**Kick-off: water-jet cutter crawler for sewers**

Sewer contractors ask us for a crawler that drives into a main sewer on a tether and strips concrete, roots and scale from the wall with a spinning high-pressure water jet. We build such machines to order, one customer at a time, and expect about 40 a year.

It must work in round pipes of 500 to 600 mm bore and bring the nozzle within 100 mm of the wall all the way round. The pump delivers 2,550 bar. Allow for 240 N of jet reaction along the nozzle's axis. The operator works by camera and must see the nozzle while it cuts.

It should travel at 10 m/min or more and tow 500 N of tether and hose drag. Pipes are slimy and may stand 2 m under water, so it must reach IP68. Two people and a hoist put it into the chamber, so keep it under 75 kg without tether and hose.

Two interfaces are fixed. The tether is 11 mm thick and brings 120 V DC, 500 W, data, video and dry air, with a separate strain rope beside it. The water hose ends in a coned tube end with M14 x 1.5 left-hand thread, and its last metres bend to a radius of 120 mm at the tightest.

If the stop is pressed or power fails, the jets must end and the tool must stay where it is. A dead crawler must come out by its rope, at up to 4,400 N.

The works cost should stay under €35,000, without pump, reel and desk. We are a machining shop with our own gear hobber, which cuts spur gears only. Our steel mills take work up to about 300 mm long. Longer work goes on the router, which cuts only aluminium and plastics.

---

**What the jet asks of the machine**

I start with the reaction. Four 0.4 mm jets at 2,550 bar push with at most 2 × 255 MPa × 0.50 mm² = 256 N. They point 45° outward, so 181 N of that runs along the lance, and 240 N covers it. I use the same 240 N sideways at the nozzle for the case where it catches on the wall.

Next is where the crawler sits. With 200 mm tyres 300 mm apart, the tread touches a 500 mm pipe 44° from the bottom and a 600 mm pipe 34° from it. An axis 202 mm above the wheels' lowest point then lies 13 mm above the centre of the small pipe and 52 mm below that of the large one. I put the tool's roll axis there.

**Reaching the wall**

The tool needs roll and radius. A telescopic radial slide would give both, but its long seals would run in grit. I take a swinging arm on a rolling head: two bars, 265 mm between centres, lift from 7° to 70° above level, and a third, thicker bar makes a parallelogram that keeps the lance at its set pitch.

A driven pitch axis would cost another motor, gearbox and set of seals. The cost target decides against it. The pitch is clamped by hand, between 11° up and 19° down.

At the nozzle tip, 433 mm ahead of the tool axis, this gives 271 mm from the roll axis with the arm up and the lance pitched up. With the arm down and the lance pitched down it gives 185 mm.

An electric cylinder above the arm would stand in the camera's view, so the lift is a worm and a sector of a 30-tooth wheel, with its motor inside the hollow roll shaft. The wheel has to be throated to carry the load, so the set is bought. The worst jet torque is 240 N × 0.265 m = 64 N·m. Arm and lance, an estimated 6.7 kg, add at most 17 N·m. The drive is rated at 85, and its peak of 120 covers an error in that estimate. A lead angle of 5.7° will not lock reliably in grease, so the motor has a spring brake.

The roll motor gives 17 N·m, and a 17-tooth pinion in a 64-tooth ring gear makes that 64 N·m. I rate the drive at 60. A caught nozzle at full reach asks 240 N × 0.271 m = 65 N·m, and the weight of arm and lance up to 13 more. That is above the rating but under the 90 N·m peak. The two 80 x 100 bearings sit 23 mm apart between centres. A nozzle caught with the arm lowered, 0.825 m ahead of them, makes 198 N·m and loads each with 8.6 kN. The tool's weight adds less than 2, against a rating of 15 kN.

**Torque to four wheels from two motors**

Four wheel motors would mean two more motors and bridges, and a wheel that loses grip would waste its share. One 150 W motor a side costs less, and all its torque can reach whichever wheel grips. The gearhead gives 15 N·m at 58 rpm. A 15:30 bevel pair and drop gears of 18, 19 and 27 teeth make 3:1. That is 45 N·m, or 36 after about a fifth is lost, at 19 rpm.

The front axle lies 372 mm ahead of the rear one. A chain would need a tensioner inside the sealed side. Three large idlers would measure 97 mm over the tips in a hull 104 mm high, which leaves no land for seal and screws. Five idlers, equal to the axle gears at 31 teeth of module 2, fit a pocket 70 mm high. We hob them all ourselves, in 16MnCr5.

**A hull the router can cut**

The hull is 486 mm long, so it goes on the router and is of 6061 aluminium. Mass points the same way: its 2.3 litres of metal weigh 6.2 kg, and steel would add 12 kg. The room inside is 90 mm deep, so its corners have a 12 mm radius for a stiff cutter. Castings would need patterns that 40 machines a year do not repay. Carriers, roll housing and beams are milled or turned from 6061 and anodised. Arm bars are laser-cut from 10 mm 304 plate, and shafts are turned from 420 and hardened where their seals meet the sewage.

Two metres of water press with 0.2 bar. The tether's dry air holds 0.3 bar in the hull, so a tired seal there leaks outward. Raised to 0.5 bar, the air opens a valve beside the camera and blows its window clear. That pressure lifts the top cover with 0.05 MPa × 455 × 97 mm = 2.2 kN, or 184 N on each of twelve M5 screws. Each wheel stub, the roll shaft and each end of the lift shaft have two lip seals back to back with grease between.

**2,550 bar past a moving arm**

A water joint through the roll axis would be one more high-pressure rotary seal to wear. A hose outside can follow the roll if the roll is limited. A lance between the bars would leave the hose no way back past the lift gearbox, which fills that space. The lance therefore runs outside the left bar, 59 mm off centre. The jet twists the arm with 240 N × 0.059 m = 14 N·m, which long bronze bushes at the tool shaft take up.

Elbow, adapter and jet head are of toughened 420. Each is to be proved at 3,825 bar. The tube joints seal on 60° seats with weep holes, so a leak shows before it builds pressure behind a thread. The hose slides through a loop and a saddle on the left carriers.

**Stopping, and getting it back**

Wheel brakes would lock a dead crawler in the pipe, so there are none. Two stop loops cut the motor supply, and the brakes of roll and lift close. Two further loops hold the pump's dump valve shut only while the wheel drives have their supply. When the crawler is towed, its motors feed a 22 ohm resistor.

The rope pulls on a 5 mm lug, 52 mm below the plug's axis. At the flange's edge that bends it with 4,400 N × 12 mm over a 30 mm width, or 422 MPa. That rules out 304 and annealed 420, so the lug is of 420 and has to be toughened to 34 HRC. The tail hinges up 90°, so a rope from the manhole does not pry on the plug.

**Building and opening it**

Idler pins and bearings go into the bare hull first. The roll unit is built aside and screwed on from inside. Axles, motors and side covers follow, then carriers, head, lift gearbox, arm and tail, then the boards and the top cover, and last the plug and the wheels. Twelve screws open the top cover, and the boards lie under it. The lift's stop pins have puller threads, so the sector can be changed from below.

**Against the targets**

- **Pipe size and reach:** met, in two pitch settings. With the hose on, the roll goes 180° right and 120° left. The missing 60° at lower left is reached with the arm down and the lance pitched down. The largest gap is 80 mm, at the crown of a 600 mm pipe.
- **Pressure:** to be tested. I estimate up to 970 MPa where the elbow's bores cross, which is above the steel's yield. Polished edges and the proof pressure, which sets them, have to make that last. The stress that remains after proof must be worked out, and the crossing redrawn if it is too high. The jet head's feeds cross its bore too. A burst could maim someone, so sample elbows and jet heads must be cycled from zero to 2,550 bar until they crack, and those in use replaced long before that count.
- **Jet reaction:** met by both tool drives; the new wheels' hold is to be tested. They need friction of about 0.3 in a 600 mm pipe, which slime may not give. At the top of the lift with the lance fully down, it tips the crawler with 144 N·m against 167 from its weight, so the tether must lie slack there.
- **View of the nozzle:** missed in part. The tool carrier hides the jet head over some 15° of lift. The pitch setting moves that band away from the lift in use, except at lower left, where carrier and lift gearbox hide nearly all of the jet head. A second camera clear of both must be added, with a video switch in the hull.
- **Speed:** met, 12 m/min on the flat and 10.9 in a 500 mm pipe, where the tyres run on their shoulders.
- **Towing 500 N:** missed in slime. The motors give 720 N, but the tyres need friction of 0.55 in a 500 mm pipe and 0.63 in a 600 mm one. With the jets on, less is left, so slack is pulled in first. Carbide-gritted wheels of the same shape must replace the tyres, and a pull test in slime has to show 0.63; they may scratch lined pipes.
- **IP68 at 2 m:** to be tested.
- **Mass:** budgeted at 62 kg. The pieces add up to about 67, still under 75, and it has to be weighed. The new wheels and the second camera must fit into the 8 kg between, so the wheels cannot be solid. For the hoist, two M8 eye bolts go into the tops of the side mounts; their maker has yet to confirm a rated load.
- **Power:** not shown yet. At rated load the four motors draw 8.8 A at 48 V, or 422 W, which leaves 78 W for losses, brakes and camera. Those must be summed from data sheets, and the motor currents limited if they come to more. The wheel motors cannot peak while the tool drives run.
- **Hose and tether:** the elbow takes the given hose end. The plug's boot is bored for the 11 mm tether, and 12 contacts, an earth and an air outlet pass on what it brings. I estimate a tightest bend of 139 mm within the roll limits. On a flat floor, a level arm with the lance pitched up would bend it to 107 mm, and a hose bent like that can burst beside people. The lift and its lower stop pin therefore end 7° above level. That holds the hose 32 mm higher and eases an even bend to 222 mm, to be measured on the first machine. The price is reach at lower left: 185 mm instead of 215, which leaves a gap of 78.
- **Stop and power failure:** to be tested on the first machine.
- **Recovery at 4,400 N:** to be tested. The worst M4 at the lug takes 2.3 kN and yields at 3.9. The whole tail is to be pull-tested.
- **Cost:** not costed. One motor frame size, two wheel motors, hand-set pitch and our own gears serve it. Bought parts, material and shop hours must be priced against the €35,000 before release.

**What is to be done next**

All five hold up the release of the model that follows, which has neither the new wheels nor the second camera yet.

1. Find the life of elbow and jet head.
2. Measure the hose's bend.
3. Design the new wheels and prove their grip.
4. Find a place for the second camera and add it.
5. Price the machine.

design.py (build123d, millimetres) builds the pieces and their assembly, and ends with product, the parts list, where each made piece names the folder of its shop programs. Its other words: bodies: what moves as one, the first standing still; joins: how the copies of a body hold; joints: a tree, each at 0 in the pose drawn; flexible: thin and springy; stops: copies that meet at the end of a range; loops: pins that close a linkage; couples: gears, screws, belts and cables; followers: pushed along until they touch; rolls: how it runs on the floor; cables: drawn only; order: each copy with the way it comes from, and how far; show: about six seconds of the product at work; along: threaded on before the wire is fixed; pushed: stays until it is moved on; carries: the load of its use; yearly: how many are made in a year; spec: the ratings, loads, sizes and flows of such a product; drives: what moves each axis; tools: tool points with their payload; harnesses: wires and cables with their ends, holds and runs, cut to length; tolerances: datums, sizes and fits that matter, by piece. Part 1 of 4:

FILE: design.py
"""Water-jet cutter crawler for sewer rehabilitation.

Sizes are in the robot's own frame: x forward, y left, z up, from the floor amid the wheels. STANCE turns it to drive along +y.
"""

from functools import cache
from math import acos, atan, atan2, cos, degrees, hypot, pi, radians, sin, tan

from build123d import *


# ---- Axes
WHEEL_X, WHEEL_Y, WHEEL_Z = 208, 150, 100
AXLE_X, AXLE_Z = 186, 180  # the hull's own axles
ROLL_Z = 202
LIFT_X, LIFT_Z = 428, 152
ARM_LENGTH, ARM_ANGLE, ARM_LOW, ARM_TOP = 265, 63, 7, 70  # a level arm would bend the hose too far on a flat floor
GUIDE_OFFSET = (-24, 54)  # short side of the parallelogram
TOOL_ANGLE, TOOL_SWING = -4, 15
TAIL_X, TAIL_Z, TAIL_ANGLE, TAIL_SWING = -360, 203, 10, 90
ROLL_SWING = 200

# ---- Fits, threads and seals
PLAY, TIGHT, LEAD_IN = 0.04, 0.04, 0.5
EDGE_BREAK = 0.3  # on square edges that a hand meets; small pieces are tumbled instead
SEAT_GRIP, JOURNAL_GRIP, SLIP = 0.02, 0.012, 0.03  # seats of bearings and pins; m5 journals; a close slip fit
END_FLOAT, FLOAT_BAND = 0.2, 0.04  # each axle's outer bearing slides on its journal; the faces that set this gap are held to the band
PITCH = {3: 0.5, 4: 0.7, 5: 0.8, 6: 1, 8: 1.25, 10: 1, 12: 1.25, 14: 1.5, 16: 1.5, 18: 1.5, 20: 1.5, 26: 1.5, 36: 1, 56: 2}
CLEAR = {3: 3.4, 4: 4.5, 5: 5.5, 6: 6.6, 8: 9, 12: 13}
SINK = {3: 6.5, 4: 8, 5: 10, 6: 11, 8: 15, 12: 19}
CAP_HEAD = {3: (5.5, 2.5), 4: (7, 3), 5: (8.5, 4), 6: (10, 5), 8: (13, 6), 12: (18, 10)}  # ISO 4762: head, key
GROOVE = {2: (2.7, 1.5), 3: (4, 2.3)}  # O-ring cord: groove width and depth
KEYWAY = {4: (2.5, 1.8), 5: (3, 2.3)}  # DIN 6885: depth in shaft and hub
SQUARE = 14  # drive square of wheels and arm bars
DOWEL, DOWEL_DEPTH = 5, 6
TOUGH_HRC, TRACK_HRC = 34, 55  # toughened pieces; the induction-hardened tracks of seals that meet the sewage

# ---- Hull
HULL_REAR, HULL_FRONT, HULL_Y, HULL_HALF = -250, 236, 65, 52
ROOM_REAR, ROOM_FRONT, ROOM_Y, ROOM_FLOOR, ROOM_R = -226, 222, 45, -38, 12
TRAIN_Y, TRAIN_R = 55, 35  # floor and half height of the gear pockets
SIDE_T, SIDE_BOSS_D, SIDE_BOSS_H = 6, 42, 17.8
SIDE_Y = HULL_Y + SIDE_T
RIM_Z = 45.5  # both rows of side screws, from the axles
MOUNT_SCREW_X, FOOT_X, POST_X, CARRIER_SCREW_X = 14, 90, 112, (140, 230.5)
TOP_Z = AXLE_Z + HULL_HALF
COVER_REAR, COVER_FRONT, COVER_Y, COVER_SKIRT, COVER_H, COVER_CROWN, COVER_ROOM = -246, 234, 62, 7, 28, 34, 21
CROWN_X = (108, 216)
COVER_SCREWS = [(e * x, s * 55.5) for x in (33, 126, 214) for e in (-1, 1) for s in (-1, 1)]
COVER_SEAT = 6
AIR_PORT, CHECK_H = (-217, -28), 4

# ---- Wheel drive
MODULE, BACKLASH = 2, 0.16
TRAIN_TEETH, TRAIN_W, IDLERS = 31, 9.5, 5
PINION_TEETH, DROP_TEETH, WHEEL_TEETH, DROP_W = 18, 19, 27, 11.5
BEVEL_TEETH, BEVEL_FACE = (15, 30), 10
AXLE_D, SEAL_TRACK, STUB_D, IDLER_PIN, IDLER_BORE, IDLER_SEAT = 15, 20, 20, 10, 12, 8.5
IDLER_JOURNAL = IDLER_PIN - PLAY  # the wrapped bushes close to 9.99 to 10.06 as they are pressed in, which leaves 0.03 at least
AXLE_HEX, TRAIN_HEX, STUB_HEX = 13, 17, 22  # seats of the gears; the peak torque presses their flanks with 120 MPa at most
CLIP_D, CLIP_GROOVE, CLIP_END = 12, 11.5, 3  # axle ends for DIN 471 12 x 1
BEVEL_FRONT, SHANK_D, SHANK_BEARINGS, SHANK_CLIP, SHANK_END = 7, 20, (33, 51), 60.2, 64  # from the apex of the bevel pair
MOTOR_D, MOTOR_PILOT, MOTOR_PCD, MOTOR_SHAFT = 42, 24, 35, 12
FLOAT = 0.1  # play of a motor's shaft in its pinion, which keeps the tooth force off the gearhead
DRIVE_X, DRIVE_Y, MOUNT_T, MOUNT_TOP, BLOCK_T = -113, 22.5, 10, 27, 30
MOUNT_SCREW_Z, SUPPLY_WAY = (-28, 21), (0, -26)
BLOCK_SCREWS, BLOCK_DOWELS = [(-20, -29), (20, -29), (0, 19)], [(-37, -30), (37, -30)]
DRIVE_MOTOR, ROLL_MOTOR, LIFT_MOTOR = (60, 135, 147), (72, 117, 150), (55, 79, 86, 100)  # ends of gearhead, motor, encoder and the lift's brake
LONG_SHAFT, SHORT_SHAFT, BRAKE_D = (28, 20), (20, 10), 28  # shaft and key of the motors
BEARING_6002, BEARING_6202, BEARING_6904, BEARING_6004 = (15, 32, 9), (15, 35, 11), (20, 37, 9), (20, 42, 12)
BEARING_7202, BEARING_ROLL, BEARING_HK2012 = (15, 35, 11), (80, 100, 10), (20, 26, 12)

# ---- Carriers and wheels
CARRIER_R, CARRIER_INNER, CARRIER_OUTER = 46, 128, 246
CASE_FLOOR_Y, LID_Y, LID_T, HUB_D, HUB_END_Y = 83, 95, 6, 56, 124
BEAM_SPIGOT, BEAM_SCREWS = (50, 5), [(-28, -28), (28, -28)]
CARRIER_DOWELS = [(-66, 80), (26, 84)]
GREASE_PLUG = (-22, 97.5)
BEAM_TOP = 27.5
LUG_SCREW_Y, LUG_DROP = 19, 10
TYRE_D, TYRE_W, TREAD_DEPTH, TREAD_COUNT, SIDEWALL_RIB = 200, 56, 2.5, 40, 79
RIM_D, BEAD_D, BEAD_HALF, RIM_LIP, RIM_PCD, RIM_SCREWS = 104, 94, 20, 4, 52, 5  # bead seat of ETRTO 50-94
RIM_HUB = (-14, 0.5)

# ---- Side fittings
MOUNT_H, BRACKET_T, BRACKET_BOLT = 22, 8, (-3, 210)
BRACKET_OUTLINE = [(12, 238), (-28, 232), (-88, 196), (-108, 122), (-74, 122), (-58, 176), (-22, 197), (12, 199)]
PAD_X, PAD_SCREW_Z = 30, (184, 212)
EYE_X, RAIL_Z, GUIDE_PIN_X = 50, (158, 186), 68
EYE_ROOM, EYE_BOSS = 18, 26  # the eye's ring sweeps R 16 as it is screwed in, so its thread stands this far from cover and walls, in a boss
HOIST_X, HOIST_Z = 46, 234  # over the centre of mass: the eye bolts go in here to lift the robot level
LOOP_T, LOOP_DROP, LOOP_OUT, LOOP_W, LOOP_BORE, LOOP_BELL = 5, 22, 17, 16, 19, 4

# ---- Roll unit
ROLL_D, ROLL_BORE = 135, 118
BASE_FLANGE, BASE_T, SLEEVE_SUNK, SLEEVE_L = 3, 18, 10, 30
ROLL_MOUTH, HOUSING_SCREW_Z, BASE_GROOVE_Z = 120, 9, 14  # the O-ring passes the screw holes in the wider mouth, untouched
NEEDLE_Z, SNAP_GROOVE, ROLL_PINION_Z = (5.5, 18), 19.2, 39  # from the roll motor's face
HOUSING_X, HOUSING_L, HOUSING_SEAM, SEAM_W, SEAM_DEPTH = HULL_FRONT + BASE_FLANGE, 94, 68, 1.5, 0.5
RING_X, FLANGE_X, SHAFT_X, FRONT_BEARING_X = 256, 270, 284, 307
ROLL_SEAL, WIPER, ROLL_GAP = (90, 110, 7), (116, 124, 3), 1  # two seals back to back with grease between, behind a wiper that shuts the gap
HEAD_X, HEAD_L, HEAD_WALL, HEAD_PCD, HEAD_SPIGOT = 343, 23, 8, 100, 80
HEAD_SCREW_ANGLES, HEAD_SCREW_SUNK = (0, 50, 130, 180, 240, 300), 6.5  # the upper two stand clear of the camera, and the head goes on one way only
ROLL_MODULE, ROLL_TEETH, ROLL_W, ROLL_MOTOR_ANGLE = 1.5, (17, 64), 14, -60
ROLL_ADDENDUM, SHAFT_END = 0.7, 2.5  # stub teeth; the hollow shaft ends 0.5 short of its flange
BASE_SCREWS = [(-16, -49), (-27, 0), (27, 0), (-16, 17), (16, 17)]
BASE_DOWELS = [(-52, 0), (52, 0)]
RING_PCD, FLANGE_PCD, READER_ANGLE = 107, 70, 222
STOP_PIN, STOP_PIN_R, DOG_PIN_R, STOP_RING_SWING = 6, 55.7, 49.3, 32
LOOM_WAY, READER_WAY = 24, 10
VALVE_ANGLE, COUNTERSINK = 80, 9.6  # for ISO 10642 M4

# ---- Lift gearbox, arm and camera
WORM_MODULE, WORM_D, WORM_HALF, COUPLING_L = 2.5, 25, 20, 23
SECTOR_TEETH, SECTOR_R, SECTOR_W, SECTOR_HALF, HOB_OVERSIZE = 30, 41, 18, 65.5, 9
LIFT_STOP, LIFT_STOP_R, LIFT_OVERRUN = 8, 31, 1  # the sector meets a pin 1 degree past each end of the lift
ADJUSTER, ADJUSTER_L = 36, 11  # thread of the worm spacer
SECTOR_SQUARE, SECTOR_HUB, BUSH_GRIP, WORM_KEY_Z = 21, 20, 0.06, -43.3
LIFT_Y, LIFT_FRONT, LIFT_BOTTOM, LIFT_TOP, WORM_BEARING_X = 29.5, 51, -22, 74, 26
LIFT_SEAL = (20, 30, 4)  # two a side, back to back with grease between: the outer lip faces the water
LIFT_SCREWS = [(s * 37, v) for s in (-1, 1) for v in (16, -28)]
LIFT_DOWELS = [(-38, -6), (38, -6)]
SUMP_SCREWS = [(e * 40, s * 22) for e in (-1, 1) for s in (-1, 1)]
BAR_Y, BAR_T, BAR_W, GUIDE_Y, GUIDE_T, GUIDE_W = 30, 10, 24, 30.7, 15, 26
TOOL_SHAFT, GUIDE_PIN, GUIDE_THREAD, BARREL_D = 16, 16, 12, 46
ARM_BUSH_D, ARM_BUSH_L, ARM_BUSH_ROOM = 18, 27, 18.5  # under the flange: through the bar and on into the barrel
CAMERA_V, CAMERA_W, CAMERA_H, CAMERA_L, BEZEL_T = 43, 40, 36, 46, 3
CAMERA_SCREWS, CAMERA_WIRE = [(-10, 29), (10, 29)], (0, 32)
NOZZLE_Z = 18
BEZEL_SCREWS = [(e * 16, s * 14) for e in (-1, 1) for s in (-1, 1)]

# ---- Water path: 14 mm cone-and-thread joints, with 60 degree seats, M14 x 1.5 left-hand tube ends and M26 x 1.5 glands
LANCE_Y, LANCE_DROP, ELBOW_W, ELBOW_FRONT, ELBOW_KINK, INLET_ANGLE, INLET_REACH = 59.2, 17, 36, 35, -21, 33, 33
PORT, PORT_L, SEAT_D, SEAT_DEPTH, WEEP_D, WEEP_DEPTH, WATER_BORE, PORT_BORE = 14, 14, 7.5, 20.5, 2, 16.5, 5, 6
GLAND, GLAND_L, GLAND_FLOOR, GLAND_SEAT, GLAND_HEX = 26, 20, 23, 24.8, 27
COLLAR_D, COLLAR_L, COLLAR_SUNK, SOCKET_D, SOCKET_L, SWIVEL_PORT = 20, 12, 4.5, 20, 22, 18
WORKING_BAR, PROOF_BAR = 2550, 3825
HOSE_BORE = 4
JET_THREAD, JET_SEAT, JET_FEED, FEED_D = 5.5, 7, 12.5, 1.8
CLAMP_SCREW, CLAMP_SEAT, ADAPTER_FLATS = 12, 16, 69
ADAPTER_U, SWIVEL_U, ROTOR_U, JET_U, JET_L, HOSE_END_L = 149, 242, 312, 385, 48, 102

# ---- Tail
FORK_Y, FORK_GAP, FORK_STEP, FORK_WEB, KNUCKLE_Y, KNUCKLE_L, KNUCKLE_WALL = 62, 43.2, 57, 20, 42, 100, 16
FORK_SCREWS = [(s * 25, z) for s in (-1, 1) for z in (170, 221)]
FORK_HOLE = (43, -13)
TAIL_STOP_R, TAIL_CABLE = 28, 5.8
ROPE_LUG_T, SOCKET_PCD, SOCKET_SPIGOT, INSERT_D, PLUG_D, PLUG_END, PLUG_FLAT = 5, 68, 36, 26, 47, 82, 21
TETHER_PORT, AIR_OUTLET, ROPE_DROP, ROPE_LUG_L = 65, 61, 52, 70
NUT_THREAD, PLUG_COLLAR, NUT_END = 23, 40, 45  # the key goes in 8, the thread 7, and the nut slides back 9
CAP_THREAD, CAP_FLOOR, CAP_SUNK = 20, 74, 2
STOCKING_X = -1550
TETHER_D, GRIP_STUD, GRIP_MOUTH, GRIP_DROOP, GRIP_L = 11, (-20, -53), (0, -77, 285), 28, 150  # the tether's stocking, from the socket's face
TIE_Z, TIE_W, TIE_T, TIE_RISE = 8.5, 4.8, 1.3, 70

# ---- Electrics
TRAY_Z, TRAY_T, BOSS_H, BOARD_T = AXLE_Z + MOUNT_TOP, 4, 6, 1.6
TRAY_POSTS = [(50, -38), (50, 38)]
EARTH_AT = (-216, 14)
BLOCK_X = DRIVE_X - MOUNT_T - BLOCK_T / 2
TRAY_SCREWS = [(BLOCK_X, s * 10) for s in (-1, 1)]
CONTROL_X, CONTROL_SIZE, POWER_X, POWER_SIZE = -37, (190, 84), -177, (58, 54)
CONTROL_HOLES = [(x, s * y) for x, y in ((-91, 38), (-10, 38), (72, 20.6)) for s in (-1, 1)]
SOCKET_X, SOCKET_Y = 86, {"RIGHT": -32.1, "LEFT": 32.1, "ROLL": 13.2, "LIFT": -10.2}
POWER_HOLES = [(e * 25, s * 23) for e in (-1, 1) for s in (-1, 1)]
CONVERTER_AT, CONVERTER_SIZE, CONVERTER_EARS = (150, -25), (100, 36, 24), [(-55, 0), (55, 0)]
RESISTOR_AT, RESISTOR_SIZE, RESISTOR_EARS = (73, -24), (25, 38, 12), [(0, -15), (0, 15)]  # SOT-227 base, on the hull's floor as its heat sink
MOTOR_PLUGS = {  # what each row of a motor's plug carries beside Hall sensors and phases
    "RIGHT": ([], []), "LEFT": ([], []), "ROLL": (["BRAKE_FEED"], ["BRAKE"]), "LIFT": (["LIFT_ANGLE", "LAMP", "BRAKE_FEED"], ["+12V", "GND", "LIFT_BRAKE"])}
PINOUTS = {
    **{m: ["+5V", f"{m}_H1", f"{m}_H2", f"{m}_H3", *low, f"{m}_U", f"{m}_V", f"{m}_W", "GND", *high] for m, (low, high) in MOTOR_PLUGS.items()},
    "ENCODER": ["+5V", "ROLL_ANGLE", "GND"],
    "LINK": ["RS485_A", "RS485_B", "GND", "+12V", "STOP_A", "STOP_B", "PUMP_A", "PUMP_B"],
    "RESISTOR": ["RESISTOR_FEED", "CHOPPED"],
    "VIDEO": ["VIDEO_P", "VIDEO_N", "GND"],
    "TETHER": ["RETURN", "RS485_A", "+12V", "STOP_A", "PUMP_A", "VIDEO_P", "+120V", "RS485_B", "GND", "STOP_B", "PUMP_B", "VIDEO_N"],
}

# ---- Worked out
SIDES = (-1, 1)  # right, left
CORNERS = [(s, e) for s in SIDES for e in (-1, 1)]  # right rear, right front, left rear, left front
IDLER_X = [-AXLE_X + MODULE * TRAIN_TEETH * (k + 1) for k in range(IDLERS)]
HULL_BEARING_Y, COVER_BEARING_Y = TRAIN_Y - BEARING_6002[2], HULL_Y + SIDE_BOSS_H - 1 - BEARING_6202[2]
AXLE_SHOULDER, STUB_SHOULDER = COVER_BEARING_Y - END_FLOAT, LID_Y - END_FLOAT
AXLE_UV = (AXLE_X - WHEEL_X, AXLE_Z - WHEEL_Z)
DROP_UV = tuple(c * (WHEEL_TEETH + DROP_TEETH) / (WHEEL_TEETH + 2 * DROP_TEETH + PINION_TEETH) for c in AXLE_UV)
CARRIER_SCREWS = [(x - WHEEL_X, AXLE_UV[1] + k * RIM_Z) for x in CARRIER_SCREW_X for k in (-1, 1)] + BEAM_SCREWS
ROLL_CENTRES = ROLL_MODULE * (ROLL_TEETH[1] - ROLL_TEETH[0]) / 2
WORM_LEAD, WORM_Z = pi * WORM_MODULE, ROLL_Z - LIFT_Z
LEAD_ANGLE = degrees(atan(WORM_MODULE / WORM_D))
SECTOR_ANGLE = 90 + ARM_ANGLE - ARM_TOP / 2
FACE_X, ROLL_FACE_X = HEAD_X + HEAD_L, HOUSING_X + HOUSING_L
ROLL_SEAL_X = ROLL_FACE_X - 2 * ROLL_SEAL[2]
TOOL_X, TOOL_Z = LIFT_X + ARM_LENGTH * cos(radians(ARM_ANGLE)), LIFT_Z + ARM_LENGTH * sin(radians(ARM_ANGLE))
SEAT_TIP, GLAND_DEEPER, LANCE_L = SEAT_D / 2 / tan(radians(30)), GLAND_SEAT - SEAT_DEPTH, ADAPTER_U + SOCKET_L - ELBOW_FRONT
FLIP, STANCE = Rot(180, 0, 0), Rot(0, 0, 90)
UPWARD = (Align.CENTER, Align.CENTER, Align.MIN)


# ---- Frames
def side(s, x, y, z, turn=0):
    """On side s: local z points outward, local y up."""
    return Location(Plane((x, s * y, z), x_dir=(-s, 0, 0), z_dir=(0, s, 0))) * Rot(0, 0, turn)


def ahead(x, y=0, z=ROLL_Z, way=1):
    """Local z points forward (or back), local y up."""
    return Location(Plane((x, y, z), x_dir=(0, way, 0), z_dir=(way, 0, 0)))


def up(z):
    return Pos(0, 0, z)


def polar(r, angle):
    return r * cos(radians(angle)), r * sin(radians(angle))


def circle_of(pcd, count, start=0):
    return [polar(pcd / 2, start + 360 * k / count) for k in range(count)]


def on_top(points, z):
    return [Pos(x, y, z) for x, y in points]


def below(points, z):
    return [Pos(x, y, z) * FLIP for x, y in points]


def radial(r, angle, z):
    return Rot(0, 0, angle) * Pos(r, 0, z) * Rot(0, 90, 0)


def key_place(d, width, z, angle=0):
    """The floor of a keyseat in a shaft along z."""
    return radial(d / 2 - KEYWAY[width][0], angle, z)


CENTRE = [(0, 0)]
DRIVE_AXES = [(s * DRIVE_Y, 0) for s in SIDES]
ROLL_MOTOR_UV = polar(ROLL_CENTRES, ROLL_MOTOR_ANGLE)
MOTOR_SCREWS = circle_of(MOTOR_PCD, 4, 45)
ROLL_MOTOR_SCREWS = [(ROLL_MOTOR_UV[0] + u, ROLL_MOTOR_UV[1] + v) for u, v in circle_of(MOTOR_PCD, 4, 45 + ROLL_MOTOR_ANGLE)]
READER_LEAD = polar(28, READER_ANGLE)
READER_SCREWS = [polar(36, READER_ANGLE + k * 16) for k in (-1, 1)]
LIFT_STOPS = [polar(LIFT_STOP_R, 90 + end - ARM_TOP / 2 + k * (LIFT_OVERRUN + SECTOR_HALF + degrees(LIFT_STOP / 2 / LIFT_STOP_R))) for k, end in ((-1, ARM_LOW), (1, ARM_TOP))]
HOUSING_SCREW_ANGLES = range(30, 360, 60)
FLOOR_SCREWS = [EARTH_AT, *TRAY_POSTS, *[(at[0] + x, at[1] + y) for at, ears in ((CONVERTER_AT, CONVERTER_EARS), (RESISTOR_AT, RESISTOR_EARS)) for x, y in ears]]
HEAD_SCREWS = [polar(HEAD_PCD / 2, angle) for angle in HEAD_SCREW_ANGLES]
JETS = [Rot(0, 0, 90 * k) * Pos(10, -1.5, JET_L - 6) * Rot(0, 45, 0) for k in range(4)]  # 1.5 off centre, which spins the head the way that tightens it
LANCE_IN_ELBOW = Location(Plane((0, -LANCE_DROP, 0), x_dir=(0, 1, 0), z_dir=(1, 0, 0)))
INLET_IN_ELBOW = Pos(ELBOW_KINK, -LANCE_DROP) * radial(INLET_REACH, 180 + INLET_ANGLE, 0)
ELBOW_PORTS = [(LANCE_IN_ELBOW * up(ELBOW_FRONT), ELBOW_FRONT - ELBOW_KINK + 1), (INLET_IN_ELBOW, INLET_REACH + 0.5)]
CLAMP_IN_ELBOW = Pos(0, 15) * radial(CLAMP_SEAT, 0, 0)
SCREW_IN_COUPLING = radial(MOTOR_SHAFT / 2 + 5, 90, 5.5)
BOOT_MOUTH, ELBOW_MOUTH = (Pos(x, 0, z) * Rot(0, -90, 0) for x, z in ((-70, 15), (-20, 11)))
ADAPTER_WEEPS, JET_WEEP = [radial(12, 270, SOCKET_L + WEEP_DEPTH), radial(13.5, 270, SWIVEL_U - ADAPTER_U - WEEP_DEPTH)], radial(16, 270, WEEP_DEPTH)
NOZZLE_IN_CAMERA = radial(CAMERA_W / 2, 0, NOZZLE_Z)
GRIP_IN_PLUG = Pos(*GRIP_MOUTH) * Rot(GRIP_DROOP, 0, 0)
VALVE_IN_HEAD = radial(ROLL_D / 2 - 0.5, VALVE_ANGLE, 6.5)


# ---- Features
def section_of(*points):
    """Half section of a round piece, from (diameter, z) pairs."""
    with BuildSketch(Plane.XZ) as half:
        with BuildLine():
            Polyline(*[(d / 2, z) for d, z in points], close=True)
        make_face()
    return half.sketch


def outline(points, r):
    """A polygon with rounded corners; r is one radius, or one for each corner."""
    with BuildSketch() as flat:
        with BuildLine():
            Polyline(*points, close=True)
        make_face()
        for point, radius in zip(points, r if isinstance(r, tuple) else [r] * len(points)):
            if radius:
                fillet(flat.vertices().sort_by_distance((*point, 0))[0], radius)
    return flat.sketch


def oblong(x0, x1, y0, y1, r):
    return outline([(x0, y0), (x1, y0), (x1, y1), (x0, y1)], r)


@cache
def round_piece(*points):
    with BuildPart() as piece:
        revolve(section_of(*points), Axis.Z)
    return piece.part


def cut_round(places, *points):
    tool = round_piece(*points)
    with Locations(*places):
        add(tool, mode=Mode.SUBTRACT)


def drilled(places, d, depth, above=0):
    cut_round(places, (0, above), (d, above), (d, -depth), (0, -depth))


def pointed(places, d, depth, cone=0.18):
    cut_round(places, (0, 0), (d, 0), (d, -depth), (0, -depth - cone * d))


def seat(places, d, depth):
    """A bore with a lead-in."""
    cut_round(places, (0, 0), (d + 2 * LEAD_IN, 0), (d, -LEAD_IN), (d, -depth), (0, -depth))


def bearing_seat(places, bearing):
    seat(places, bearing[1] - SEAT_GRIP, bearing[2])


def tapped(places, d, depth, above=0):
    """A blind thread, with its tap drill three pitches deeper, but 3 mm at most."""
    core, end = round(d - PITCH[d] + 0.01, 1), depth + min(3 * PITCH[d], 3)
    cut_round(places, (0, above), (d, above), (d, -depth), (core, -depth), (core, -end), (0, -end - 0.18 * core))


def cone_seat(place, seat_depth, depth):
    """The cone has SEAT_D at seat_depth; the bore goes on to depth."""
    cut_round([place * up(-seat_depth)], (0, 4), (SEAT_D + 8 * tan(radians(30)), 4), (0, -SEAT_TIP))
    pointed([place], PORT_BORE, depth)


def water_port(place, depth, d=PORT):
    """For a tool that screws straight onto a coned end."""
    tapped([place], d, PORT_L + 1)
    cone_seat(place, SEAT_DEPTH, depth)


def gland_port(place, depth):
    """For a gland, which presses the cone in by its collar without turning it."""
    drilled([place], GLAND, GLAND_L)
    drilled([place], GLAND - PITCH[GLAND], GLAND_FLOOR)
    cone_seat(place, GLAND_SEAT, depth)


def gland_nose():
    """From the bore round the collar to the thread; the port's face lies at z = 0."""
    tip = -COLLAR_SUNK - COLLAR_L - 0.5
    return [(PORT + 0.5, -COLLAR_SUNK), (COLLAR_D + 0.5, -COLLAR_SUNK), (COLLAR_D + 0.5, tip), (GLAND - 2, tip), (GLAND, tip + 1), (GLAND, 1)]


def coned_end(z, sense, size=PORT, bore=WATER_BORE):
    """Thread and 58 degree nose for a port whose face lies at z."""
    return [(d, z + sense * depth) for d, depth in ((size, PORT_L), (11.8, PORT_L), (11.8, SEAT_DEPTH - 3.9), (SEAT_D, SEAT_DEPTH), (bore, SEAT_DEPTH))]


def counterbored(places, d, sunk, depth):
    cut_round(places, (0, 0), (SINK[d], 0), (SINK[d], -sunk), (CLEAR[d], -sunk), (CLEAR[d], -depth), (0, -depth))


def groove_of(path, cord):
    wire, width = path.face().outer_wire(), GROOVE[cord][0]
    return Face(wire.offset_2d(width / 2), [wire.offset_2d(-width / 2)])


def pocket(place, shape, depth):
    extrude(place * shape, depth, dir=-Plane(place).z_dir, mode=Mode.SUBTRACT)


def pad(place, shape, height):
    extrude(place * shape, height, dir=Plane(place).z_dir)


def seal_groove(place, path, cord=2):
    pocket(place, groove_of(path, cord), GROOVE[cord][1])


def slot_of(length, width):
    with BuildSketch() as flat:
        SlotOverall(length, width)
    return flat.sketch


def keyseat(d, width, length, z, angle=0):
    pocket(key_place(d, width, z, angle) * up(width), slot_of(length, width), width)


def keyway(d, width, z0, z1):
    pocket(up(z1), oblong(0, d / 2 + KEYWAY[width][1], -width / 2, width / 2, 0), z1 - z0)


def hexagon(across):
    with BuildSketch() as flat:
        RegularPolygon(across / 2, 6, major_radius=False)
    return flat.sketch


def flats(place, across, count, depth):
    """Mills a square or hexagon on a shaft's end."""
    with BuildSketch() as waste:
        Circle(across)
        RegularPolygon(across / 2, count, major_radius=False, rotation=180 / count, mode=Mode.SUBTRACT)
    pocket(place, waste.sketch, depth)


def square_hole(z0, z1, across=SQUARE, turn=0):
    pocket(up(z1) * Rot(0, 0, turn), oblong(-across / 2, across / 2, -across / 2, across / 2, 0), z1 - z0)


def hexagon_hole(z0, z1, across):
    pocket(up(z1) * Rot(0, 0, 30), hexagon(across), z1 - z0)


def flank(module, teeth, thinner, inner, outer):
    """Three (radius, half angle in degrees) on an involute of 20 degrees."""
    pitch = module * teeth / 2
    base = pitch * cos(radians(20))
    involute = lambda r: tan(acos(base / r)) - acos(base / r)
    start = max(base, inner)
    return [(r, degrees((pi * module / 2 - thinner) / (2 * pitch) + involute(pitch) - involute(r))) for r in (start, start + 0.42 * (outer - start), outer)]


def toothed(teeth, points, root, crown=0):
    """The outline of a wheel whose first tooth lies on +x; root is (radius, half angle), and crown the height of a round tip."""
    edges = []
    for k in range(teeth):
        mid = 360 * k / teeth
        for way in (-1, 1):
            edges.append(Edge.make_three_point_arc(*[polar(r, mid + way * a) for r, a in points]))
            if root[0] < points[0][0]:
                edges.append(Edge.make_line(polar(root[0], mid + way * root[1]), polar(points[0][0], mid + way * points[0][1])))
        left, right = (polar(points[2][0], mid + way * points[2][1]) for way in (-1, 1))
        edges.append(Edge.make_three_point_arc(left, polar(points[2][0] + crown, mid), right) if crown else Edge.make_line(left, right))
        edges.append(Edge.make_line(polar(root[0], mid + root[1]), polar(root[0], mid + 360 / teeth - root[1])))
    return Face(Wire(edges))


@cache
def gear_outline(module, teeth, thinner=BACKLASH, addendum=1, dedendum=1.25, crown=0):
    root = module * (teeth / 2 - dedendum)
    points = flank(module, teeth, thinner, root, module * (teeth / 2 + addendum))
    return toothed(teeth, points, (root, points[0][1]), crown)


# ---- Seal paths
def top_seal_path():
    return oblong(ROOM_REAR - 3.5, ROOM_FRONT + 3.5, -ROOM_Y - 3.5, ROOM_Y + 3.5, ROOM_R + 3.5)


def side_seal_path():
    return slot_of(2 * (AXLE_X + TRAIN_R + 3.5), 2 * (TRAIN_R + 3.5))


def drop_room(more=0):
    """The room round a carrier's three gears."""
    with BuildSketch() as room:
        Circle(31 + more)
        with Locations(Vector(AXLE_UV) / 2):
            SlotCenterToCenter(hypot(*AXLE_UV), 44 + 2 * more, rotation=degrees(atan2(AXLE_UV[1], AXLE_UV[0])))
        fillet(room.vertices().sort_by_distance(Vector(AXLE_UV) / 4)[:2], 8.7 - more)
    return room.sketch


def carrier_seal_path():
    return drop_room(2.7)


def pilot_seal_path():
    with BuildSketch() as path:
        Circle(SIDE_BOSS_D / 2 + 3)
    return path.sketch


def base_seal_path():
    return oblong(-36, 43, -56, 26, (14, 25, 14, 14))


def lift_seal_path():
    return oblong(-20.5, 20.5, -20.5, 20.5, 7)


def sump_seal_path():
    return oblong(-47, 47, -13.5, 13.5, 11.5)


# ---- Hull and covers
def make_hull():
    """Origin between the body axles. Aluminium, as the mill is too short for a stainless one"""
    with BuildPart() as hull:
        pad(up(-HULL_HALF), oblong(HULL_REAR, HULL_FRONT, -HULL_Y, HULL_Y, 0), 2 * HULL_HALF)
        pocket(up(HULL_HALF), oblong(ROOM_REAR, ROOM_FRONT, -ROOM_Y, ROOM_Y, ROOM_R), HULL_HALF - ROOM_FLOOR)
        seal_groove(up(HULL_HALF), top_seal_path(), 3)
        tapped(on_top(COVER_SCREWS, HULL_HALF), 5, 11.5)
        tapped(on_top(FLOOR_SCREWS, ROOM_FLOOR), 4, 8.5)
        for s in SIDES:
            pocket(side(s, 0, HULL_Y, 0), slot_of(2 * (AXLE_X + TRAIN_R), 2 * TRAIN_R), HULL_Y - TRAIN_Y)
            seal_groove(side(s, 0, HULL_Y, 0), side_seal_path())
        axles = [side(s, e * AXLE_X, TRAIN_Y, 0) for s, e in CORNERS]
        bearing_seat(axles, BEARING_6002)
        drilled(axles, 27, TRAIN_Y - ROOM_Y)
        seat([side(s, x, TRAIN_Y, 0) for s in SIDES for x in IDLER_X], IDLER_PIN - SEAT_GRIP, IDLER_SEAT)
        counterbored([side(s, BLOCK_X, TRAIN_Y, z) for s in SIDES for z in MOUNT_SCREW_Z], 5, 5.3, TRAIN_Y - ROOM_Y)
        tapped([side(s, e * x, HULL_Y, k * RIM_Z) for s, e in CORNERS for k in (-1, 1) for x in (MOUNT_SCREW_X, FOOT_X, POST_X, *CARRIER_SCREW_X)], 6, 11.5)
        front = lambda points: [ahead(HULL_FRONT, u, ROLL_Z - AXLE_Z + v) for u, v in points]
        wall = HULL_FRONT - ROOM_FRONT
        drilled(front([ROLL_MOTOR_UV]), MOTOR_D + 2, wall + ROOM_R)
        drilled(front(CENTRE), LOOM_WAY, wall)
        drilled(front([READER_LEAD]), READER_WAY, wall)
        drilled(front(BASE_SCREWS), CLEAR[6], wall)
        pointed(front(BASE_DOWELS), DOWEL + SLIP, DOWEL_DEPTH + 1)
        drilled([ahead(HULL_REAR, 0, TAIL_Z - AXLE_Z, -1)], 16, ROOM_REAR - HULL_REAR)
        tapped([ahead(HULL_REAR, y, z - AXLE_Z, -1) for y, z in FORK_SCREWS], 8, 17)
    return hull.part


def make_side_cover():
    axles = [(e * AXLE_X, 0) for e in (-1, 1)]
    with BuildPart() as cover:
        pad(up(0), oblong(-HULL_FRONT, HULL_FRONT, -HULL_HALF, HULL_HALF, 4), SIDE_T)
        with Locations(*axles):
            Cylinder((SIDE_BOSS_D - PLAY) / 2, SIDE_BOSS_H, align=UPWARD)  # pilots of the carriers
        chamfer(cover.edges().group_by(Axis.Z)[-1], LEAD_IN)
        seat(below(axles, 0), BEARING_6202[1] - SEAT_GRIP, SIDE_BOSS_H - 1)  # the bearing, then a shaft seal 20 x 35 x 5
        drilled(on_top(axles, SIDE_BOSS_H), 30, SIDE_BOSS_H)
        drilled([Pos(e * x, k * RIM_Z, SIDE_T) for e, k in CORNERS for x in (MOUNT_SCREW_X, FOOT_X, POST_X, *CARRIER_SCREW_X)], CLEAR[6], SIDE_T)
        seat(below([(x, 0) for x in IDLER_X], 0), IDLER_JOURNAL + SLIP, 4.2)  # outer seats of the idler pins, which also locate the cover
    return cover.part


def make_top_cover():
    crown_y = COVER_Y - COVER_CROWN + COVER_SKIRT
    with BuildPart() as cover:
        ridge = [(-COVER_Y, 0), (COVER_Y, 0), (COVER_Y, COVER_SKIRT), (crown_y, COVER_CROWN), (-crown_y, COVER_CROWN), (-COVER_Y, COVER_SKIRT)]
        pad(ahead(COVER_REAR, 0, 0), outline(ridge, 0), COVER_FRONT - COVER_REAR)
        for x0, x1 in ((COVER_REAR, CROWN_X[0]), (CROWN_X[1], COVER_FRONT)):
            pocket(up(COVER_CROWN), oblong(x0, x1, -COVER_Y, COVER_Y, 0), COVER_CROWN - COVER_H)
        pocket(FLIP, oblong(ROOM_REAR, ROOM_FRONT, -42, 42, ROOM_R), COVER_ROOM)
        with BuildSketch(Plane.XY.offset(COVER_H)):  # grip recesses
            with Locations((-44, 0)):
                with GridLocations(48, 26, 6, 3):
                    SlotOverall(32, 11)
        with BuildSketch(Plane.XY.offset(COVER_CROWN)):
            with Locations((sum(CROWN_X) / 2, 0)):
                with GridLocations(34, 22, 3, 3):
                    SlotOverall(24, 11)
        extrude(amount=-3, mode=Mode.SUBTRACT)
        counterbored(on_top(COVER_SCREWS, COVER_H), 5, COVER_H - COVER_SEAT, COVER_H)
        drilled(on_top([AIR_PORT], COVER_H), 10, COVER_H - COVER_ROOM)  # M10 x 1 for the check valve
    return cover.part


def bulkhead_outline():
    return oblong(PLAY - ROOM_Y, ROOM_Y - PLAY, ROOM_FLOOR, MOUNT_TOP, 1)


def make_motor_mount():
    """Origin on the motors' faces, z to the rear"""
    with BuildPart() as mount:
        pad(up(0), bulkhead_outline(), MOUNT_T)
        seat(below(DRIVE_AXES, 0), MOTOR_PILOT, MOUNT_T)
        counterbored(on_top([(x + u, v) for x, _ in DRIVE_AXES for u, v in MOTOR_SCREWS], MOUNT_T), 4, 6.4, MOUNT_T)
        drilled(on_top([SUPPLY_WAY], MOUNT_T), 14, MOUNT_T)
        drilled(on_top(BLOCK_SCREWS, MOUNT_T), 5, MOUNT_T)  # M5
        drilled(on_top(BLOCK_DOWELS, MOUNT_T), DOWEL + SLIP, MOUNT_T)
    return mount.part


def make_pinion_block():
    """Carries each bevel pinion in two bearings, so that the gearheads only give torque"""
    _, outer, width = BEARING_6904
    with BuildPart() as block:
        pad(up(0), bulkhead_outline(), BLOCK_T)
        seat(on_top(DRIVE_AXES, BLOCK_T), outer, width)
        seat(below(DRIVE_AXES, 0), outer, BLOCK_T - SHANK_BEARINGS[1] + SHANK_BEARINGS[0])
        drilled(on_top(DRIVE_AXES, BLOCK_T), 33, BLOCK_T)
        drilled(on_top([SUPPLY_WAY], BLOCK_T), 14, BLOCK_T)
        counterbored(on_top(BLOCK_SCREWS, BLOCK_T), 5, 9, BLOCK_T)
        seat(below(BLOCK_DOWELS, 0), DOWEL - SEAT_GRIP, DOWEL_DEPTH + 1)
        tapped([Pos(0, z) * radial(ROOM_Y - PLAY, a, BLOCK_T / 2) for z in MOUNT_SCREW_Z for a in (0, 180)], 5, 10)
        tapped([Pos(y, 0) * radial(MOUNT_TOP, 90, BLOCK_T / 2) for _, y in TRAY_SCREWS], 4, 7.5)
    return block.part


def board_bosses():
    return [(CONTROL_X + x, y) for x, y in CONTROL_HOLES] + [(POWER_X + x, y) for x, y in POWER_HOLES]


def make_board_tray():
    """Its tongue carries the tie of the head loom"""
    half = [(-208, 28), (-150, 28), (-150, 44), (58, 44), (58, 7), (104, 7)]
    with BuildPart() as tray:
        pad(up(0), outline([(x, -y) for x, y in half] + half[::-1], 4.5), TRAY_T)
        with Locations(*board_bosses()):
            Cylinder(3.5, TRAY_T + BOSS_H, align=UPWARD)
        drilled(on_top(board_bosses(), TRAY_T + BOSS_H), 3, TRAY_T + BOSS_H)  # M3
        drilled(on_top(TRAY_SCREWS + TRAY_POSTS, TRAY_T), CLEAR[4], TRAY_T)
    return tray.part


def circuit_board(size, holes, pegs=()):
    with BuildPart() as board:
        with BuildSketch():
            Rectangle(*size)
            for at in (*holes, *pegs):
                with Locations(at):
                    Circle(1.6 if at in holes else 1.5, mode=Mode.SUBTRACT)
        extrude(amount=BOARD_T)
    return board.part


def make_control_board():
    pegs = [(SOCKET_X + 4.32, y + s * (0.75 * len(PINOUTS[motor]) - 3.64)) for motor, y in SOCKET_Y.items() for s in SIDES]  # of Micro-Fit sockets
    return circuit_board(CONTROL_SIZE, CONTROL_HOLES, pegs)


def make_power_board():
    return circuit_board(POWER_SIZE, POWER_HOLES)


# ---- Wheel drive
def spur_gear(teeth, width, across=0):
    """On a hexagon, or on a wrapped bush 10 x 12."""
    with BuildPart() as gear:
        pad(up(0), gear_outline(MODULE, teeth), width)
        if across:
            hexagon_hole(0, width, across)
        else:
            seat(below(CENTRE, 0), IDLER_BORE, width)
    return gear.part


def make_axle_gear():
    return spur_gear(TRAIN_TEETH, TRAIN_W, TRAIN_HEX)


def make_idler_gear():
    return spur_gear(TRAIN_TEETH, TRAIN_W)


def make_drop_pinion():
    return spur_gear(PINION_TEETH, DROP_W, AXLE_HEX)


def make_drop_idler():
    return spur_gear(DROP_TEETH, DROP_W)


def make_wheel_gear():
    return spur_gear(WHEEL_TEETH, DROP_W, STUB_HEX)


def stepped_pin(length):
    """The foot is pressed into its seat; the idler's bush runs on the rest, whose longer chamfer tells the ends apart."""
    foot = IDLER_PIN + JOURNAL_GRIP
    return round_piece((0, 0), (IDLER_PIN - 1, 0), (foot, LEAD_IN), (foot, IDLER_SEAT - 0.5), (IDLER_JOURNAL, IDLER_SEAT), (IDLER_JOURNAL, length - 1), (IDLER_PIN - 2, length), (0, length))


def make_idler_pin():
    return stepped_pin(22)


def make_drop_idler_pin():
    return stepped_pin(24)


def clip_end(y, sense):
    """From the end of a hexagon at y outward."""
    return [(d, y + sense * out) for d, out in ((AXLE_D - 0.2, -0.5), (AXLE_D - 1.2, 0), (CLIP_GROOVE, 0), (CLIP_GROOVE, 1.1), (CLIP_D, 1.1), (CLIP_D, CLIP_END - 0.3),
                                                (CLIP_D - 0.6, CLIP_END), (0, CLIP_END))]


def body_axle(driven):
    """z is the distance from the robot's middle."""
    journal, corners, bevel = AXLE_D + JOURNAL_GRIP, SEAL_TRACK - 0.6, DRIVE_Y + BEVEL_FRONT
    start = [*clip_end(bevel, -1)[::-1], (AXLE_D - 0.2, HULL_BEARING_Y + 0.5)] if driven else [(0, HULL_BEARING_Y), (AXLE_D - 1, HULL_BEARING_Y)]
    with BuildPart() as axle:
        revolve(section_of(*start, (journal, HULL_BEARING_Y + 1), (journal, TRAIN_Y), (corners, TRAIN_Y), (corners, HULL_Y), (SEAL_TRACK, HULL_Y),
                           (SEAL_TRACK, COVER_BEARING_Y - 0.8), (SEAL_TRACK - 1, AXLE_SHOULDER), (AXLE_D, AXLE_SHOULDER), (AXLE_D, CASE_FLOOR_Y - 1),
                           (AXLE_D - 0.2, CASE_FLOOR_Y - 0.5), *clip_end(LID_Y, 1)), Axis.Z)
        if driven:
            flats(up(HULL_BEARING_Y + 0.3), AXLE_HEX - 2 * PLAY, 6, HULL_BEARING_Y + 0.3 - bevel)
        flats(up(HULL_Y), TRAIN_HEX - 2 * PLAY, 6, HULL_Y - TRAIN_Y)
        flats(up(LID_Y), AXLE_HEX - 2 * PLAY, 6, LID_Y - CASE_FLOOR_Y)
    return axle.part


def make_rear_axle():
    return body_axle(True)


def make_front_axle():
    return body_axle(False)


def make_wheel_stub():
    start, shoulder, journal = CASE_FLOOR_Y - BEARING_6004[2], WHEEL_Y + RIM_HUB[0], STUB_D + JOURNAL_GRIP
    with BuildPart() as stub:
        revolve(section_of((0, start), (STUB_D - 1, start), (journal, start + 0.5), (journal, CASE_FLOOR_Y), (STUB_HEX + 3, CASE_FLOOR_Y),
                           (STUB_HEX + 3, STUB_SHOULDER), (STUB_D, STUB_SHOULDER), (STUB_D, shoulder - 1), (STUB_D - 1, shoulder), (STUB_D - 1, WHEEL_Y - 1.5),
                           (STUB_D - 4, WHEEL_Y), (0, WHEEL_Y)), Axis.Z)
        flats(up(LID_Y), STUB_HEX - 2 * PLAY, 6, LID_Y - CASE_FLOOR_Y)
        flats(up(WHEEL_Y), SQUARE - 2 * PLAY, 4, WHEEL_Y - shoulder)
        tapped([up(WHEEL_Y)], 8, 20)
    return stub.part


# ---- Carriers, beams and wheels: origin on the wheel's axis
def carrier_outline():
    top, inner = TOP_Z - WHEEL_Z, CARRIER_INNER - WHEEL_X
    points = [(-CARRIER_R, -CARRIER_R), (CARRIER_R, -CARRIER_R), (CARRIER_R, 60), (CARRIER_OUTER - WHEEL_X, top), (inner, top), (inner, 26), (-CARRIER_R, 6)]
    return outline(points, (24, 24, 30, 4, 4, 10, 12))


@cache
def make_carrier_case():
    """Right front and left rear."""
    height, floor = LID_Y - SIDE_Y, CASE_FLOOR_Y - SIDE_Y
    with BuildPart() as case:
        pad(up(0), carrier_outline(), height)
        with Locations(FLIP):
            Cylinder((BEAM_SPIGOT[0] - 0.4) / 2, BEAM_SPIGOT[1], align=UPWARD)
        pocket(up(height), drop_room(), height - floor)
        seal_groove(up(height), carrier_seal_path())
        bearing_seat([up(floor)], BEARING_6004)
        drilled([up(floor)], 34, BEARING_6004[2] + 1)
        drilled(on_top([AXLE_UV], floor), SIDE_BOSS_D, floor)
        seat(on_top([DROP_UV], floor), IDLER_PIN - SEAT_GRIP, IDLER_SEAT)
        seal_groove(Pos(*AXLE_UV) * FLIP, pilot_seal_path())
        drilled(on_top(CARRIER_SCREWS, height), CLEAR[6], height)
        seat(on_top(CARRIER_DOWELS, height), DOWEL - SEAT_GRIP, DOWEL_DEPTH + 1)
        pocket(Pos(AXLE_UV[0], TOP_Z - WHEEL_Z, height / 2) * Rot(-90, 0, 0), oblong(-32, 32, -8, 8, 5), 12)  # finger recess
    return case.part


@cache
def make_carrier_lid():
    hub = HUB_END_Y - LID_Y
    with BuildPart() as lid:
        pad(up(0), carrier_outline(), LID_T)
        Cylinder(HUB_D / 2, hub, align=UPWARD)
        chamfer(lid.edges().group_by(Axis.Z)[-1], 2)
        for u in (-50, 6):  # flutes beside the plug
            pocket(Pos(u, 84, LID_T), oblong(-7, 7, -32, 32, 5), 2)
        pocket(Pos(AXLE_UV[0], 121, LID_T), oblong(-16, 16, -5, 5, 4.5), 2)
        bearing_seat([FLIP], BEARING_6004)
        seat([up(hub)], 35, 14.5)  # two shaft seals 20 x 35 x 7, back to back with grease between: the outer lip faces the water
        drilled([up(hub)], 31, hub)
        drilled(on_top(CARRIER_SCREWS, LID_T), CLEAR[6], LID_T)
        seat(below(CARRIER_DOWELS, 0), DOWEL + SLIP, LID_T)
        seat(below([DROP_UV], 0), IDLER_JOURNAL + SLIP, 4.2)
        drilled(below([AXLE_UV], 0), 20, CLIP_END + 0.7)  # room for the axle's end
        drilled(on_top([GREASE_PLUG], LID_T), 10, LID_T)  # M10 x 1
    return lid.part


def make_mirrored_carrier_case():
    with BuildPart() as case:
        mirror(make_carrier_case(), Plane.YZ)
    return case.part


def make_mirrored_carrier_lid():
    with BuildPart() as lid:
        mirror(make_carrier_lid(), Plane.YZ)
    return lid.part


def make_axle_beam():
    with BuildPart() as beam:
        pad(side(-1, 0, -SIDE_Y, 0), oblong(-CARRIER_R, CARRIER_R, -CARRIER_R, BEAM_TOP, (24, 24, 0, 0)), 2 * SIDE_Y)
        pocket(up(BEAM_TOP), oblong(-32, 32, -46, 46, 12), 60)
        drilled([up(BEAM_TOP)], 12, BEAM_TOP + CARRIER_R)  # drain
        drilled([side(s, 0, SIDE_Y, 0) for s in SIDES], BEAM_SPIGOT[0], BEAM_SPIGOT[1] + 0.5)
        tapped([side(s, u, SIDE_Y, v) for s in SIDES for u, v in BEAM_SCREWS], 6, 17)
        drilled([ahead(-CARRIER_R, s * LUG_SCREW_Y, -LUG_DROP, -1) for s in SIDES], 6, 14)  # M6
    return beam.part


def make_tow_lug():
    with BuildPart() as lug:
        shape = [(-28, 0), (28, 0), (28, 13), (12, 13), (12, 40), (-12, 40), (-12, 13), (-28, 13)]
        pad(side(-1, 0, -14, 0), outline(shape, (0, 0, 3, 0, 11, 11, 0, 3)), 28)
        drilled([side(-1, 0, 14, 27)], 12, 28)
        drilled([Pos(s * LUG_SCREW_Y, 0, 13) for s in SIDES], CLEAR[6], 13)
    return lug.part

def make_rim():
    face = BEAD_HALF + RIM_LIP
    with BuildPart() as rim:
        revolve(section_of((0, RIM_HUB[0]), (38, RIM_HUB[0]), (38, -BEAD_HALF), (BEAD_D - 2, -BEAD_HALF), (BEAD_D, 1 - BEAD_HALF), (BEAD_D, BEAD_HALF), (RIM_D, BEAD_HALF),
                           (RIM_D, face - 1.5), (RIM_D - 3, face), (80, face), (77, face - 2), (68, RIM_HUB[1] + 2), (64, RIM_HUB[1]), (0, RIM_HUB[1])), Axis.Z)
        square_hole(*RIM_HUB)
        drilled(on_top(circle_of(RIM_PCD, RIM_SCREWS), RIM_HUB[1]), CLEAR[5], BEAD_HALF + 1)
    return rim.part


def make_rim_ring():
    """Clamps the tyre's inner bead"""
    with BuildPart() as ring:
        with BuildSketch():
            Circle(RIM_D / 2)
            Circle(19, mode=Mode.SUBTRACT)
        extrude(amount=5)
        drilled(on_top(circle_of(RIM_PCD, RIM_SCREWS), 5), 5, 5)  # M5
    return ring.part


# ---- Side fittings: x and y of the sketch are the robot's x and z
@cache
def make_side_mount():
    """The right one: carries the bracket, rub pad, eye bolt and hose guide pin."""
    low, high = RAIL_Z
    screws = [(e * MOUNT_SCREW_X, AXLE_Z + k * RIM_Z) for e, k in CORNERS]
    with BuildPart() as mount:
        shape = [(-26, 122), (-8, 110), (EYE_X - EYE_ROOM, 112), (EYE_X - EYE_ROOM, low), (70, low), (74, 144), (99, 144), (99, high), (HOIST_X + 9, high), (HOIST_X + 9, HOIST_Z),
                 (-24, HOIST_Z), (-24, 180), (-32, 150)]
        pad(up(0), outline(shape, (6, 6, 6, 4.5, 4.5, 8, 10, 8, 4.5, 3, 3, 10, 10)), MOUNT_H)
        pad(up(0), oblong(EYE_X - 9, EYE_X + 9, low, high - 4, (0, 0, 5, 5)), EYE_BOSS)
        pocket(up(MOUNT_H), outline([(-40, 100), (44, 100), (44, low - 6), (10, low - 6), (-20, 176), (-40, 176)], (0, 0, 0, 8, 8, 0)), 6)
        drilled([Pos(86, 160, MOUNT_H)], 14, 5)
        counterbored(on_top(screws, MOUNT_H), 6, MOUNT_H - 10, MOUNT_H)
        drilled(on_top([BRACKET_BOLT], MOUNT_H), 8, MOUNT_H)  # M8
        tapped([Pos(PAD_X, z, MOUNT_H) for z in PAD_SCREW_Z], 4, 8)
        tapped([Pos(x, z) * radial(0, 90, MOUNT_H / 2) for x, z in ((GUIDE_PIN_X, high), (HOIST_X, HOIST_Z))], 8, 15)
        tapped([Pos(EYE_X, low) * radial(0, -90, EYE_ROOM)], 8, 15)
    return mount.part


def make_left_side_mount():
    with BuildPart() as mount:
        mirror(make_side_mount(), Plane.YZ)
    return mount.part


def make_side_bracket():
    """A grip by which the robot is steered while it hangs from its eye bolts."""
    with BuildPart() as bracket:
        pad(up(0), outline(BRACKET_OUTLINE, (6, 30, 20, 8, 8, 16, 16, 6)), BRACKET_T)
        drilled(on_top([BRACKET_BOLT], BRACKET_T), CLEAR[8], BRACKET_T)
        drilled([Pos(-FOOT_X, AXLE_Z - RIM_Z, BRACKET_T)], CLEAR[6], BRACKET_T)
    return bracket.part


def sleeve(bore, outer, length, edge=0.3):
    return round_piece((bore, 0), (outer - 2 * edge, 0), (outer, edge), (outer, length - edge), (outer - 2 * edge, length), (bore, length))


def make_bracket_spacer():
    return sleeve(CLEAR[6], 13, MOUNT_H)


def make_rub_pad():
    with BuildPart() as rub:
        pad(up(0), oblong(-10, 10, -30, 30, 3), 10)
        chamfer(rub.edges().group_by(Axis.Z)[-1], 2)
        counterbored([Pos(0, z - sum(PAD_SCREW_Z) / 2, 10) for z in PAD_SCREW_Z], 4, 6, 10)
    return rub.part


def make_guide_post():
    with BuildPart() as post:
        pad(up(0), oblong(-12, 12, -58, 76, 5), 16)
        pocket(up(16), oblong(-15, 15, 56, 80, 0), 8)
        pocket(up(16) * Rot(0, 0, 90), slot_of(68, 9), 6)
        drilled([Pos(0, 66, 8)], 9, 8)  # for the strap of a parked hose
        counterbored([Pos(0, k * RIM_Z, 16) for k in (-1, 1)], 6, 6, 16)
    return post.part


def make_hose_guide():
    """With the post it makes the fork in which the water hose is parked for transport."""
    with BuildPart() as guide:
        revolve(section_of((0, -12), (6.4, -12), (8, -11.2), (8, -2.5), (6.2, -2.5), (6.2, 0), (17, 0), (17, 32), (11, 35), (11, 68), (7, 70), (0, 70)), Axis.Z)
        flats(up(70), 9, 4, 10)
    return guide.part


def fairlead(horn=0):
    """A bell-mouthed eye on a carrier's lid, in which the water hose slides; with a horn it is open at the top. x points outward"""
    eye, outer, bottom = Pos(LOOP_OUT, -LOOP_DROP), LOOP_OUT + 15, -LOOP_DROP - 15
    with BuildSketch(Plane.XZ) as throat:
        Rectangle(LOOP_BORE / 2 + LOOP_BELL, LOOP_W, align=(Align.MIN, Align.CENTER))
        with Locations((LOOP_BORE / 2, 0)):
            RectangleRounded(3 * LOOP_BELL, LOOP_W, LOOP_BELL, align=(Align.MIN, Align.CENTER), mode=Mode.SUBTRACT)
    with BuildPart() as guide:
        pad(up(-LOOP_W / 2), outline([(0, 6.5), (LOOP_T, 6.5), (LOOP_T, -8), (outer + horn, -8), (outer, bottom), (0, bottom)], (0, 2, 2.2, 2 if horn else 13, 14, 0)), LOOP_W)
        revolve(eye * throat.sketch, Axis(eye), mode=Mode.SUBTRACT)
        if horn:
            pocket(eye * up(LOOP_W / 2), outline([(-7.5, 0), (6, 0), (20, 22), (LOOP_T - LOOP_OUT, 22), (LOOP_T - LOOP_OUT, 13)], 0), LOOP_W)
        drilled([radial(LOOP_T, 0, 0)], CLEAR[6], LOOP_T)
    return guide.part


def make_hose_loop():
    return fairlead()


def make_hose_saddle():
    """Keeps the hose off the front tyre, and lets it lift out over the hull as the head rolls."""
    return fairlead(horn=6)


# ---- Roll unit: z forward, x to the left
def radial_groove(d, z):
    """Groove for a 2 mm O-ring in a spigot."""
    return [(d - PLAY, z), (d - 3, z), (d - 3, z + GROOVE[2][0]), (d - PLAY, z + GROOVE[2][0])]


def seam(d, z):
    """A groove round the drum, with both rims broken."""
    floor, wall = d - 2 * SEAM_DEPTH, d - 2 * EDGE_BREAK
    return [(d, z - EDGE_BREAK), (wall, z), (floor, z), (floor, z + SEAM_W), (wall, z + SEAM_W), (d, z + SEAM_W + EDGE_BREAK)]


def make_roll_base():
    spigot, mouth = ROLL_BORE - 0.1, ROLL_MOUTH - 0.1
    with BuildPart() as base:
        revolve(section_of((LOOM_WAY, 0), (ROLL_D - 2, 0), (ROLL_D, 1), (ROLL_D, BASE_FLANGE), (mouth, BASE_FLANGE), (mouth, 11.3), (spigot, 13.1),
                           *radial_groove(spigot + PLAY, BASE_GROOVE_Z), (spigot, BASE_T - 0.6), (ROLL_BORE - 1.2, BASE_T), (LOOM_WAY + 14, BASE_T), (LOOM_WAY, BASE_T - 12)), Axis.Z)
        pocket(up(GROOVE[2][1]), groove_of(base_seal_path(), 2), GROOVE[2][1])
        drilled(below([ROLL_MOTOR_UV], 0), MOTOR_D, SLEEVE_SUNK)
        drilled(below([ROLL_MOTOR_UV], 0), SHANK_D + 4, BASE_T)
        counterbored(on_top(ROLL_MOTOR_SCREWS, BASE_T), 4, 4.4, BASE_T - SLEEVE_SUNK)
        drilled(below(BASE_SCREWS, 0), 6, BASE_T)  # M6
        drilled(below([READER_LEAD], 0), READER_WAY, BASE_T)
        seat(below(BASE_DOWELS, 0), DOWEL - SEAT_GRIP, DOWEL_DEPTH + 1)
        tapped(on_top(READER_SCREWS, BASE_T), 3, 7)
        tapped([radial(ROLL_MOUTH / 2, a, HOUSING_SCREW_Z) for a in HOUSING_SCREW_ANGLES], 4, 10.5)
    return base.part


def make_pinion_sleeve():
    """Lies between roll motor and base, and holds the pinion's two needle bearings"""
    with BuildPart() as carrier:
        add(sleeve(MOTOR_PILOT, MOTOR_D - PLAY, SLEEVE_L, LEAD_IN))
        seat([up(SLEEVE_L)], BEARING_HK2012[1] - SEAT_GRIP, SLEEVE_L - NEEDLE_Z[0])
        drilled(on_top(MOTOR_SCREWS, SLEEVE_L), CLEAR[4], SLEEVE_L)
    return carrier.part


def roll_pinion_blank():
    bore, groove, shoulder, tip = MOTOR_SHAFT + FLOAT, NEEDLE_Z[0] - 0.2, SLEEVE_L + 0.2, ROLL_MODULE * (ROLL_TEETH[0] + 2 * ROLL_ADDENDUM)
    return [(bore, 2.5), (SHANK_D - 1, 2.5), (SHANK_D, 3), (SHANK_D, groove - 1.3), (SNAP_GROOVE, groove - 1.3), (SNAP_GROOVE, groove), (SHANK_D, groove),
            (SHANK_D, shoulder), (SHANK_D + 1.6, shoulder), (SHANK_D + 1.6, ROLL_PINION_Z), (tip, ROLL_PINION_Z), (tip, ROLL_PINION_Z + ROLL_W), (10, ROLL_PINION_Z + ROLL_W),
            (10, LONG_SHAFT[0] + 1), (bore, LONG_SHAFT[0] + 1)]


def make_roll_pinion():
    """Its hardened shank is the needles' race"""
    end = ROLL_PINION_Z + ROLL_W
    with BuildPart() as pinion:
        revolve(section_of(*roll_pinion_blank()), Axis.Z)
        extrude(gear_outline(ROLL_MODULE, ROLL_TEETH[0]), end, dir=(0, 0, 1), mode=Mode.INTERSECT)
        keyway(MOTOR_SHAFT, 4, 0, end)
    return pinion.part
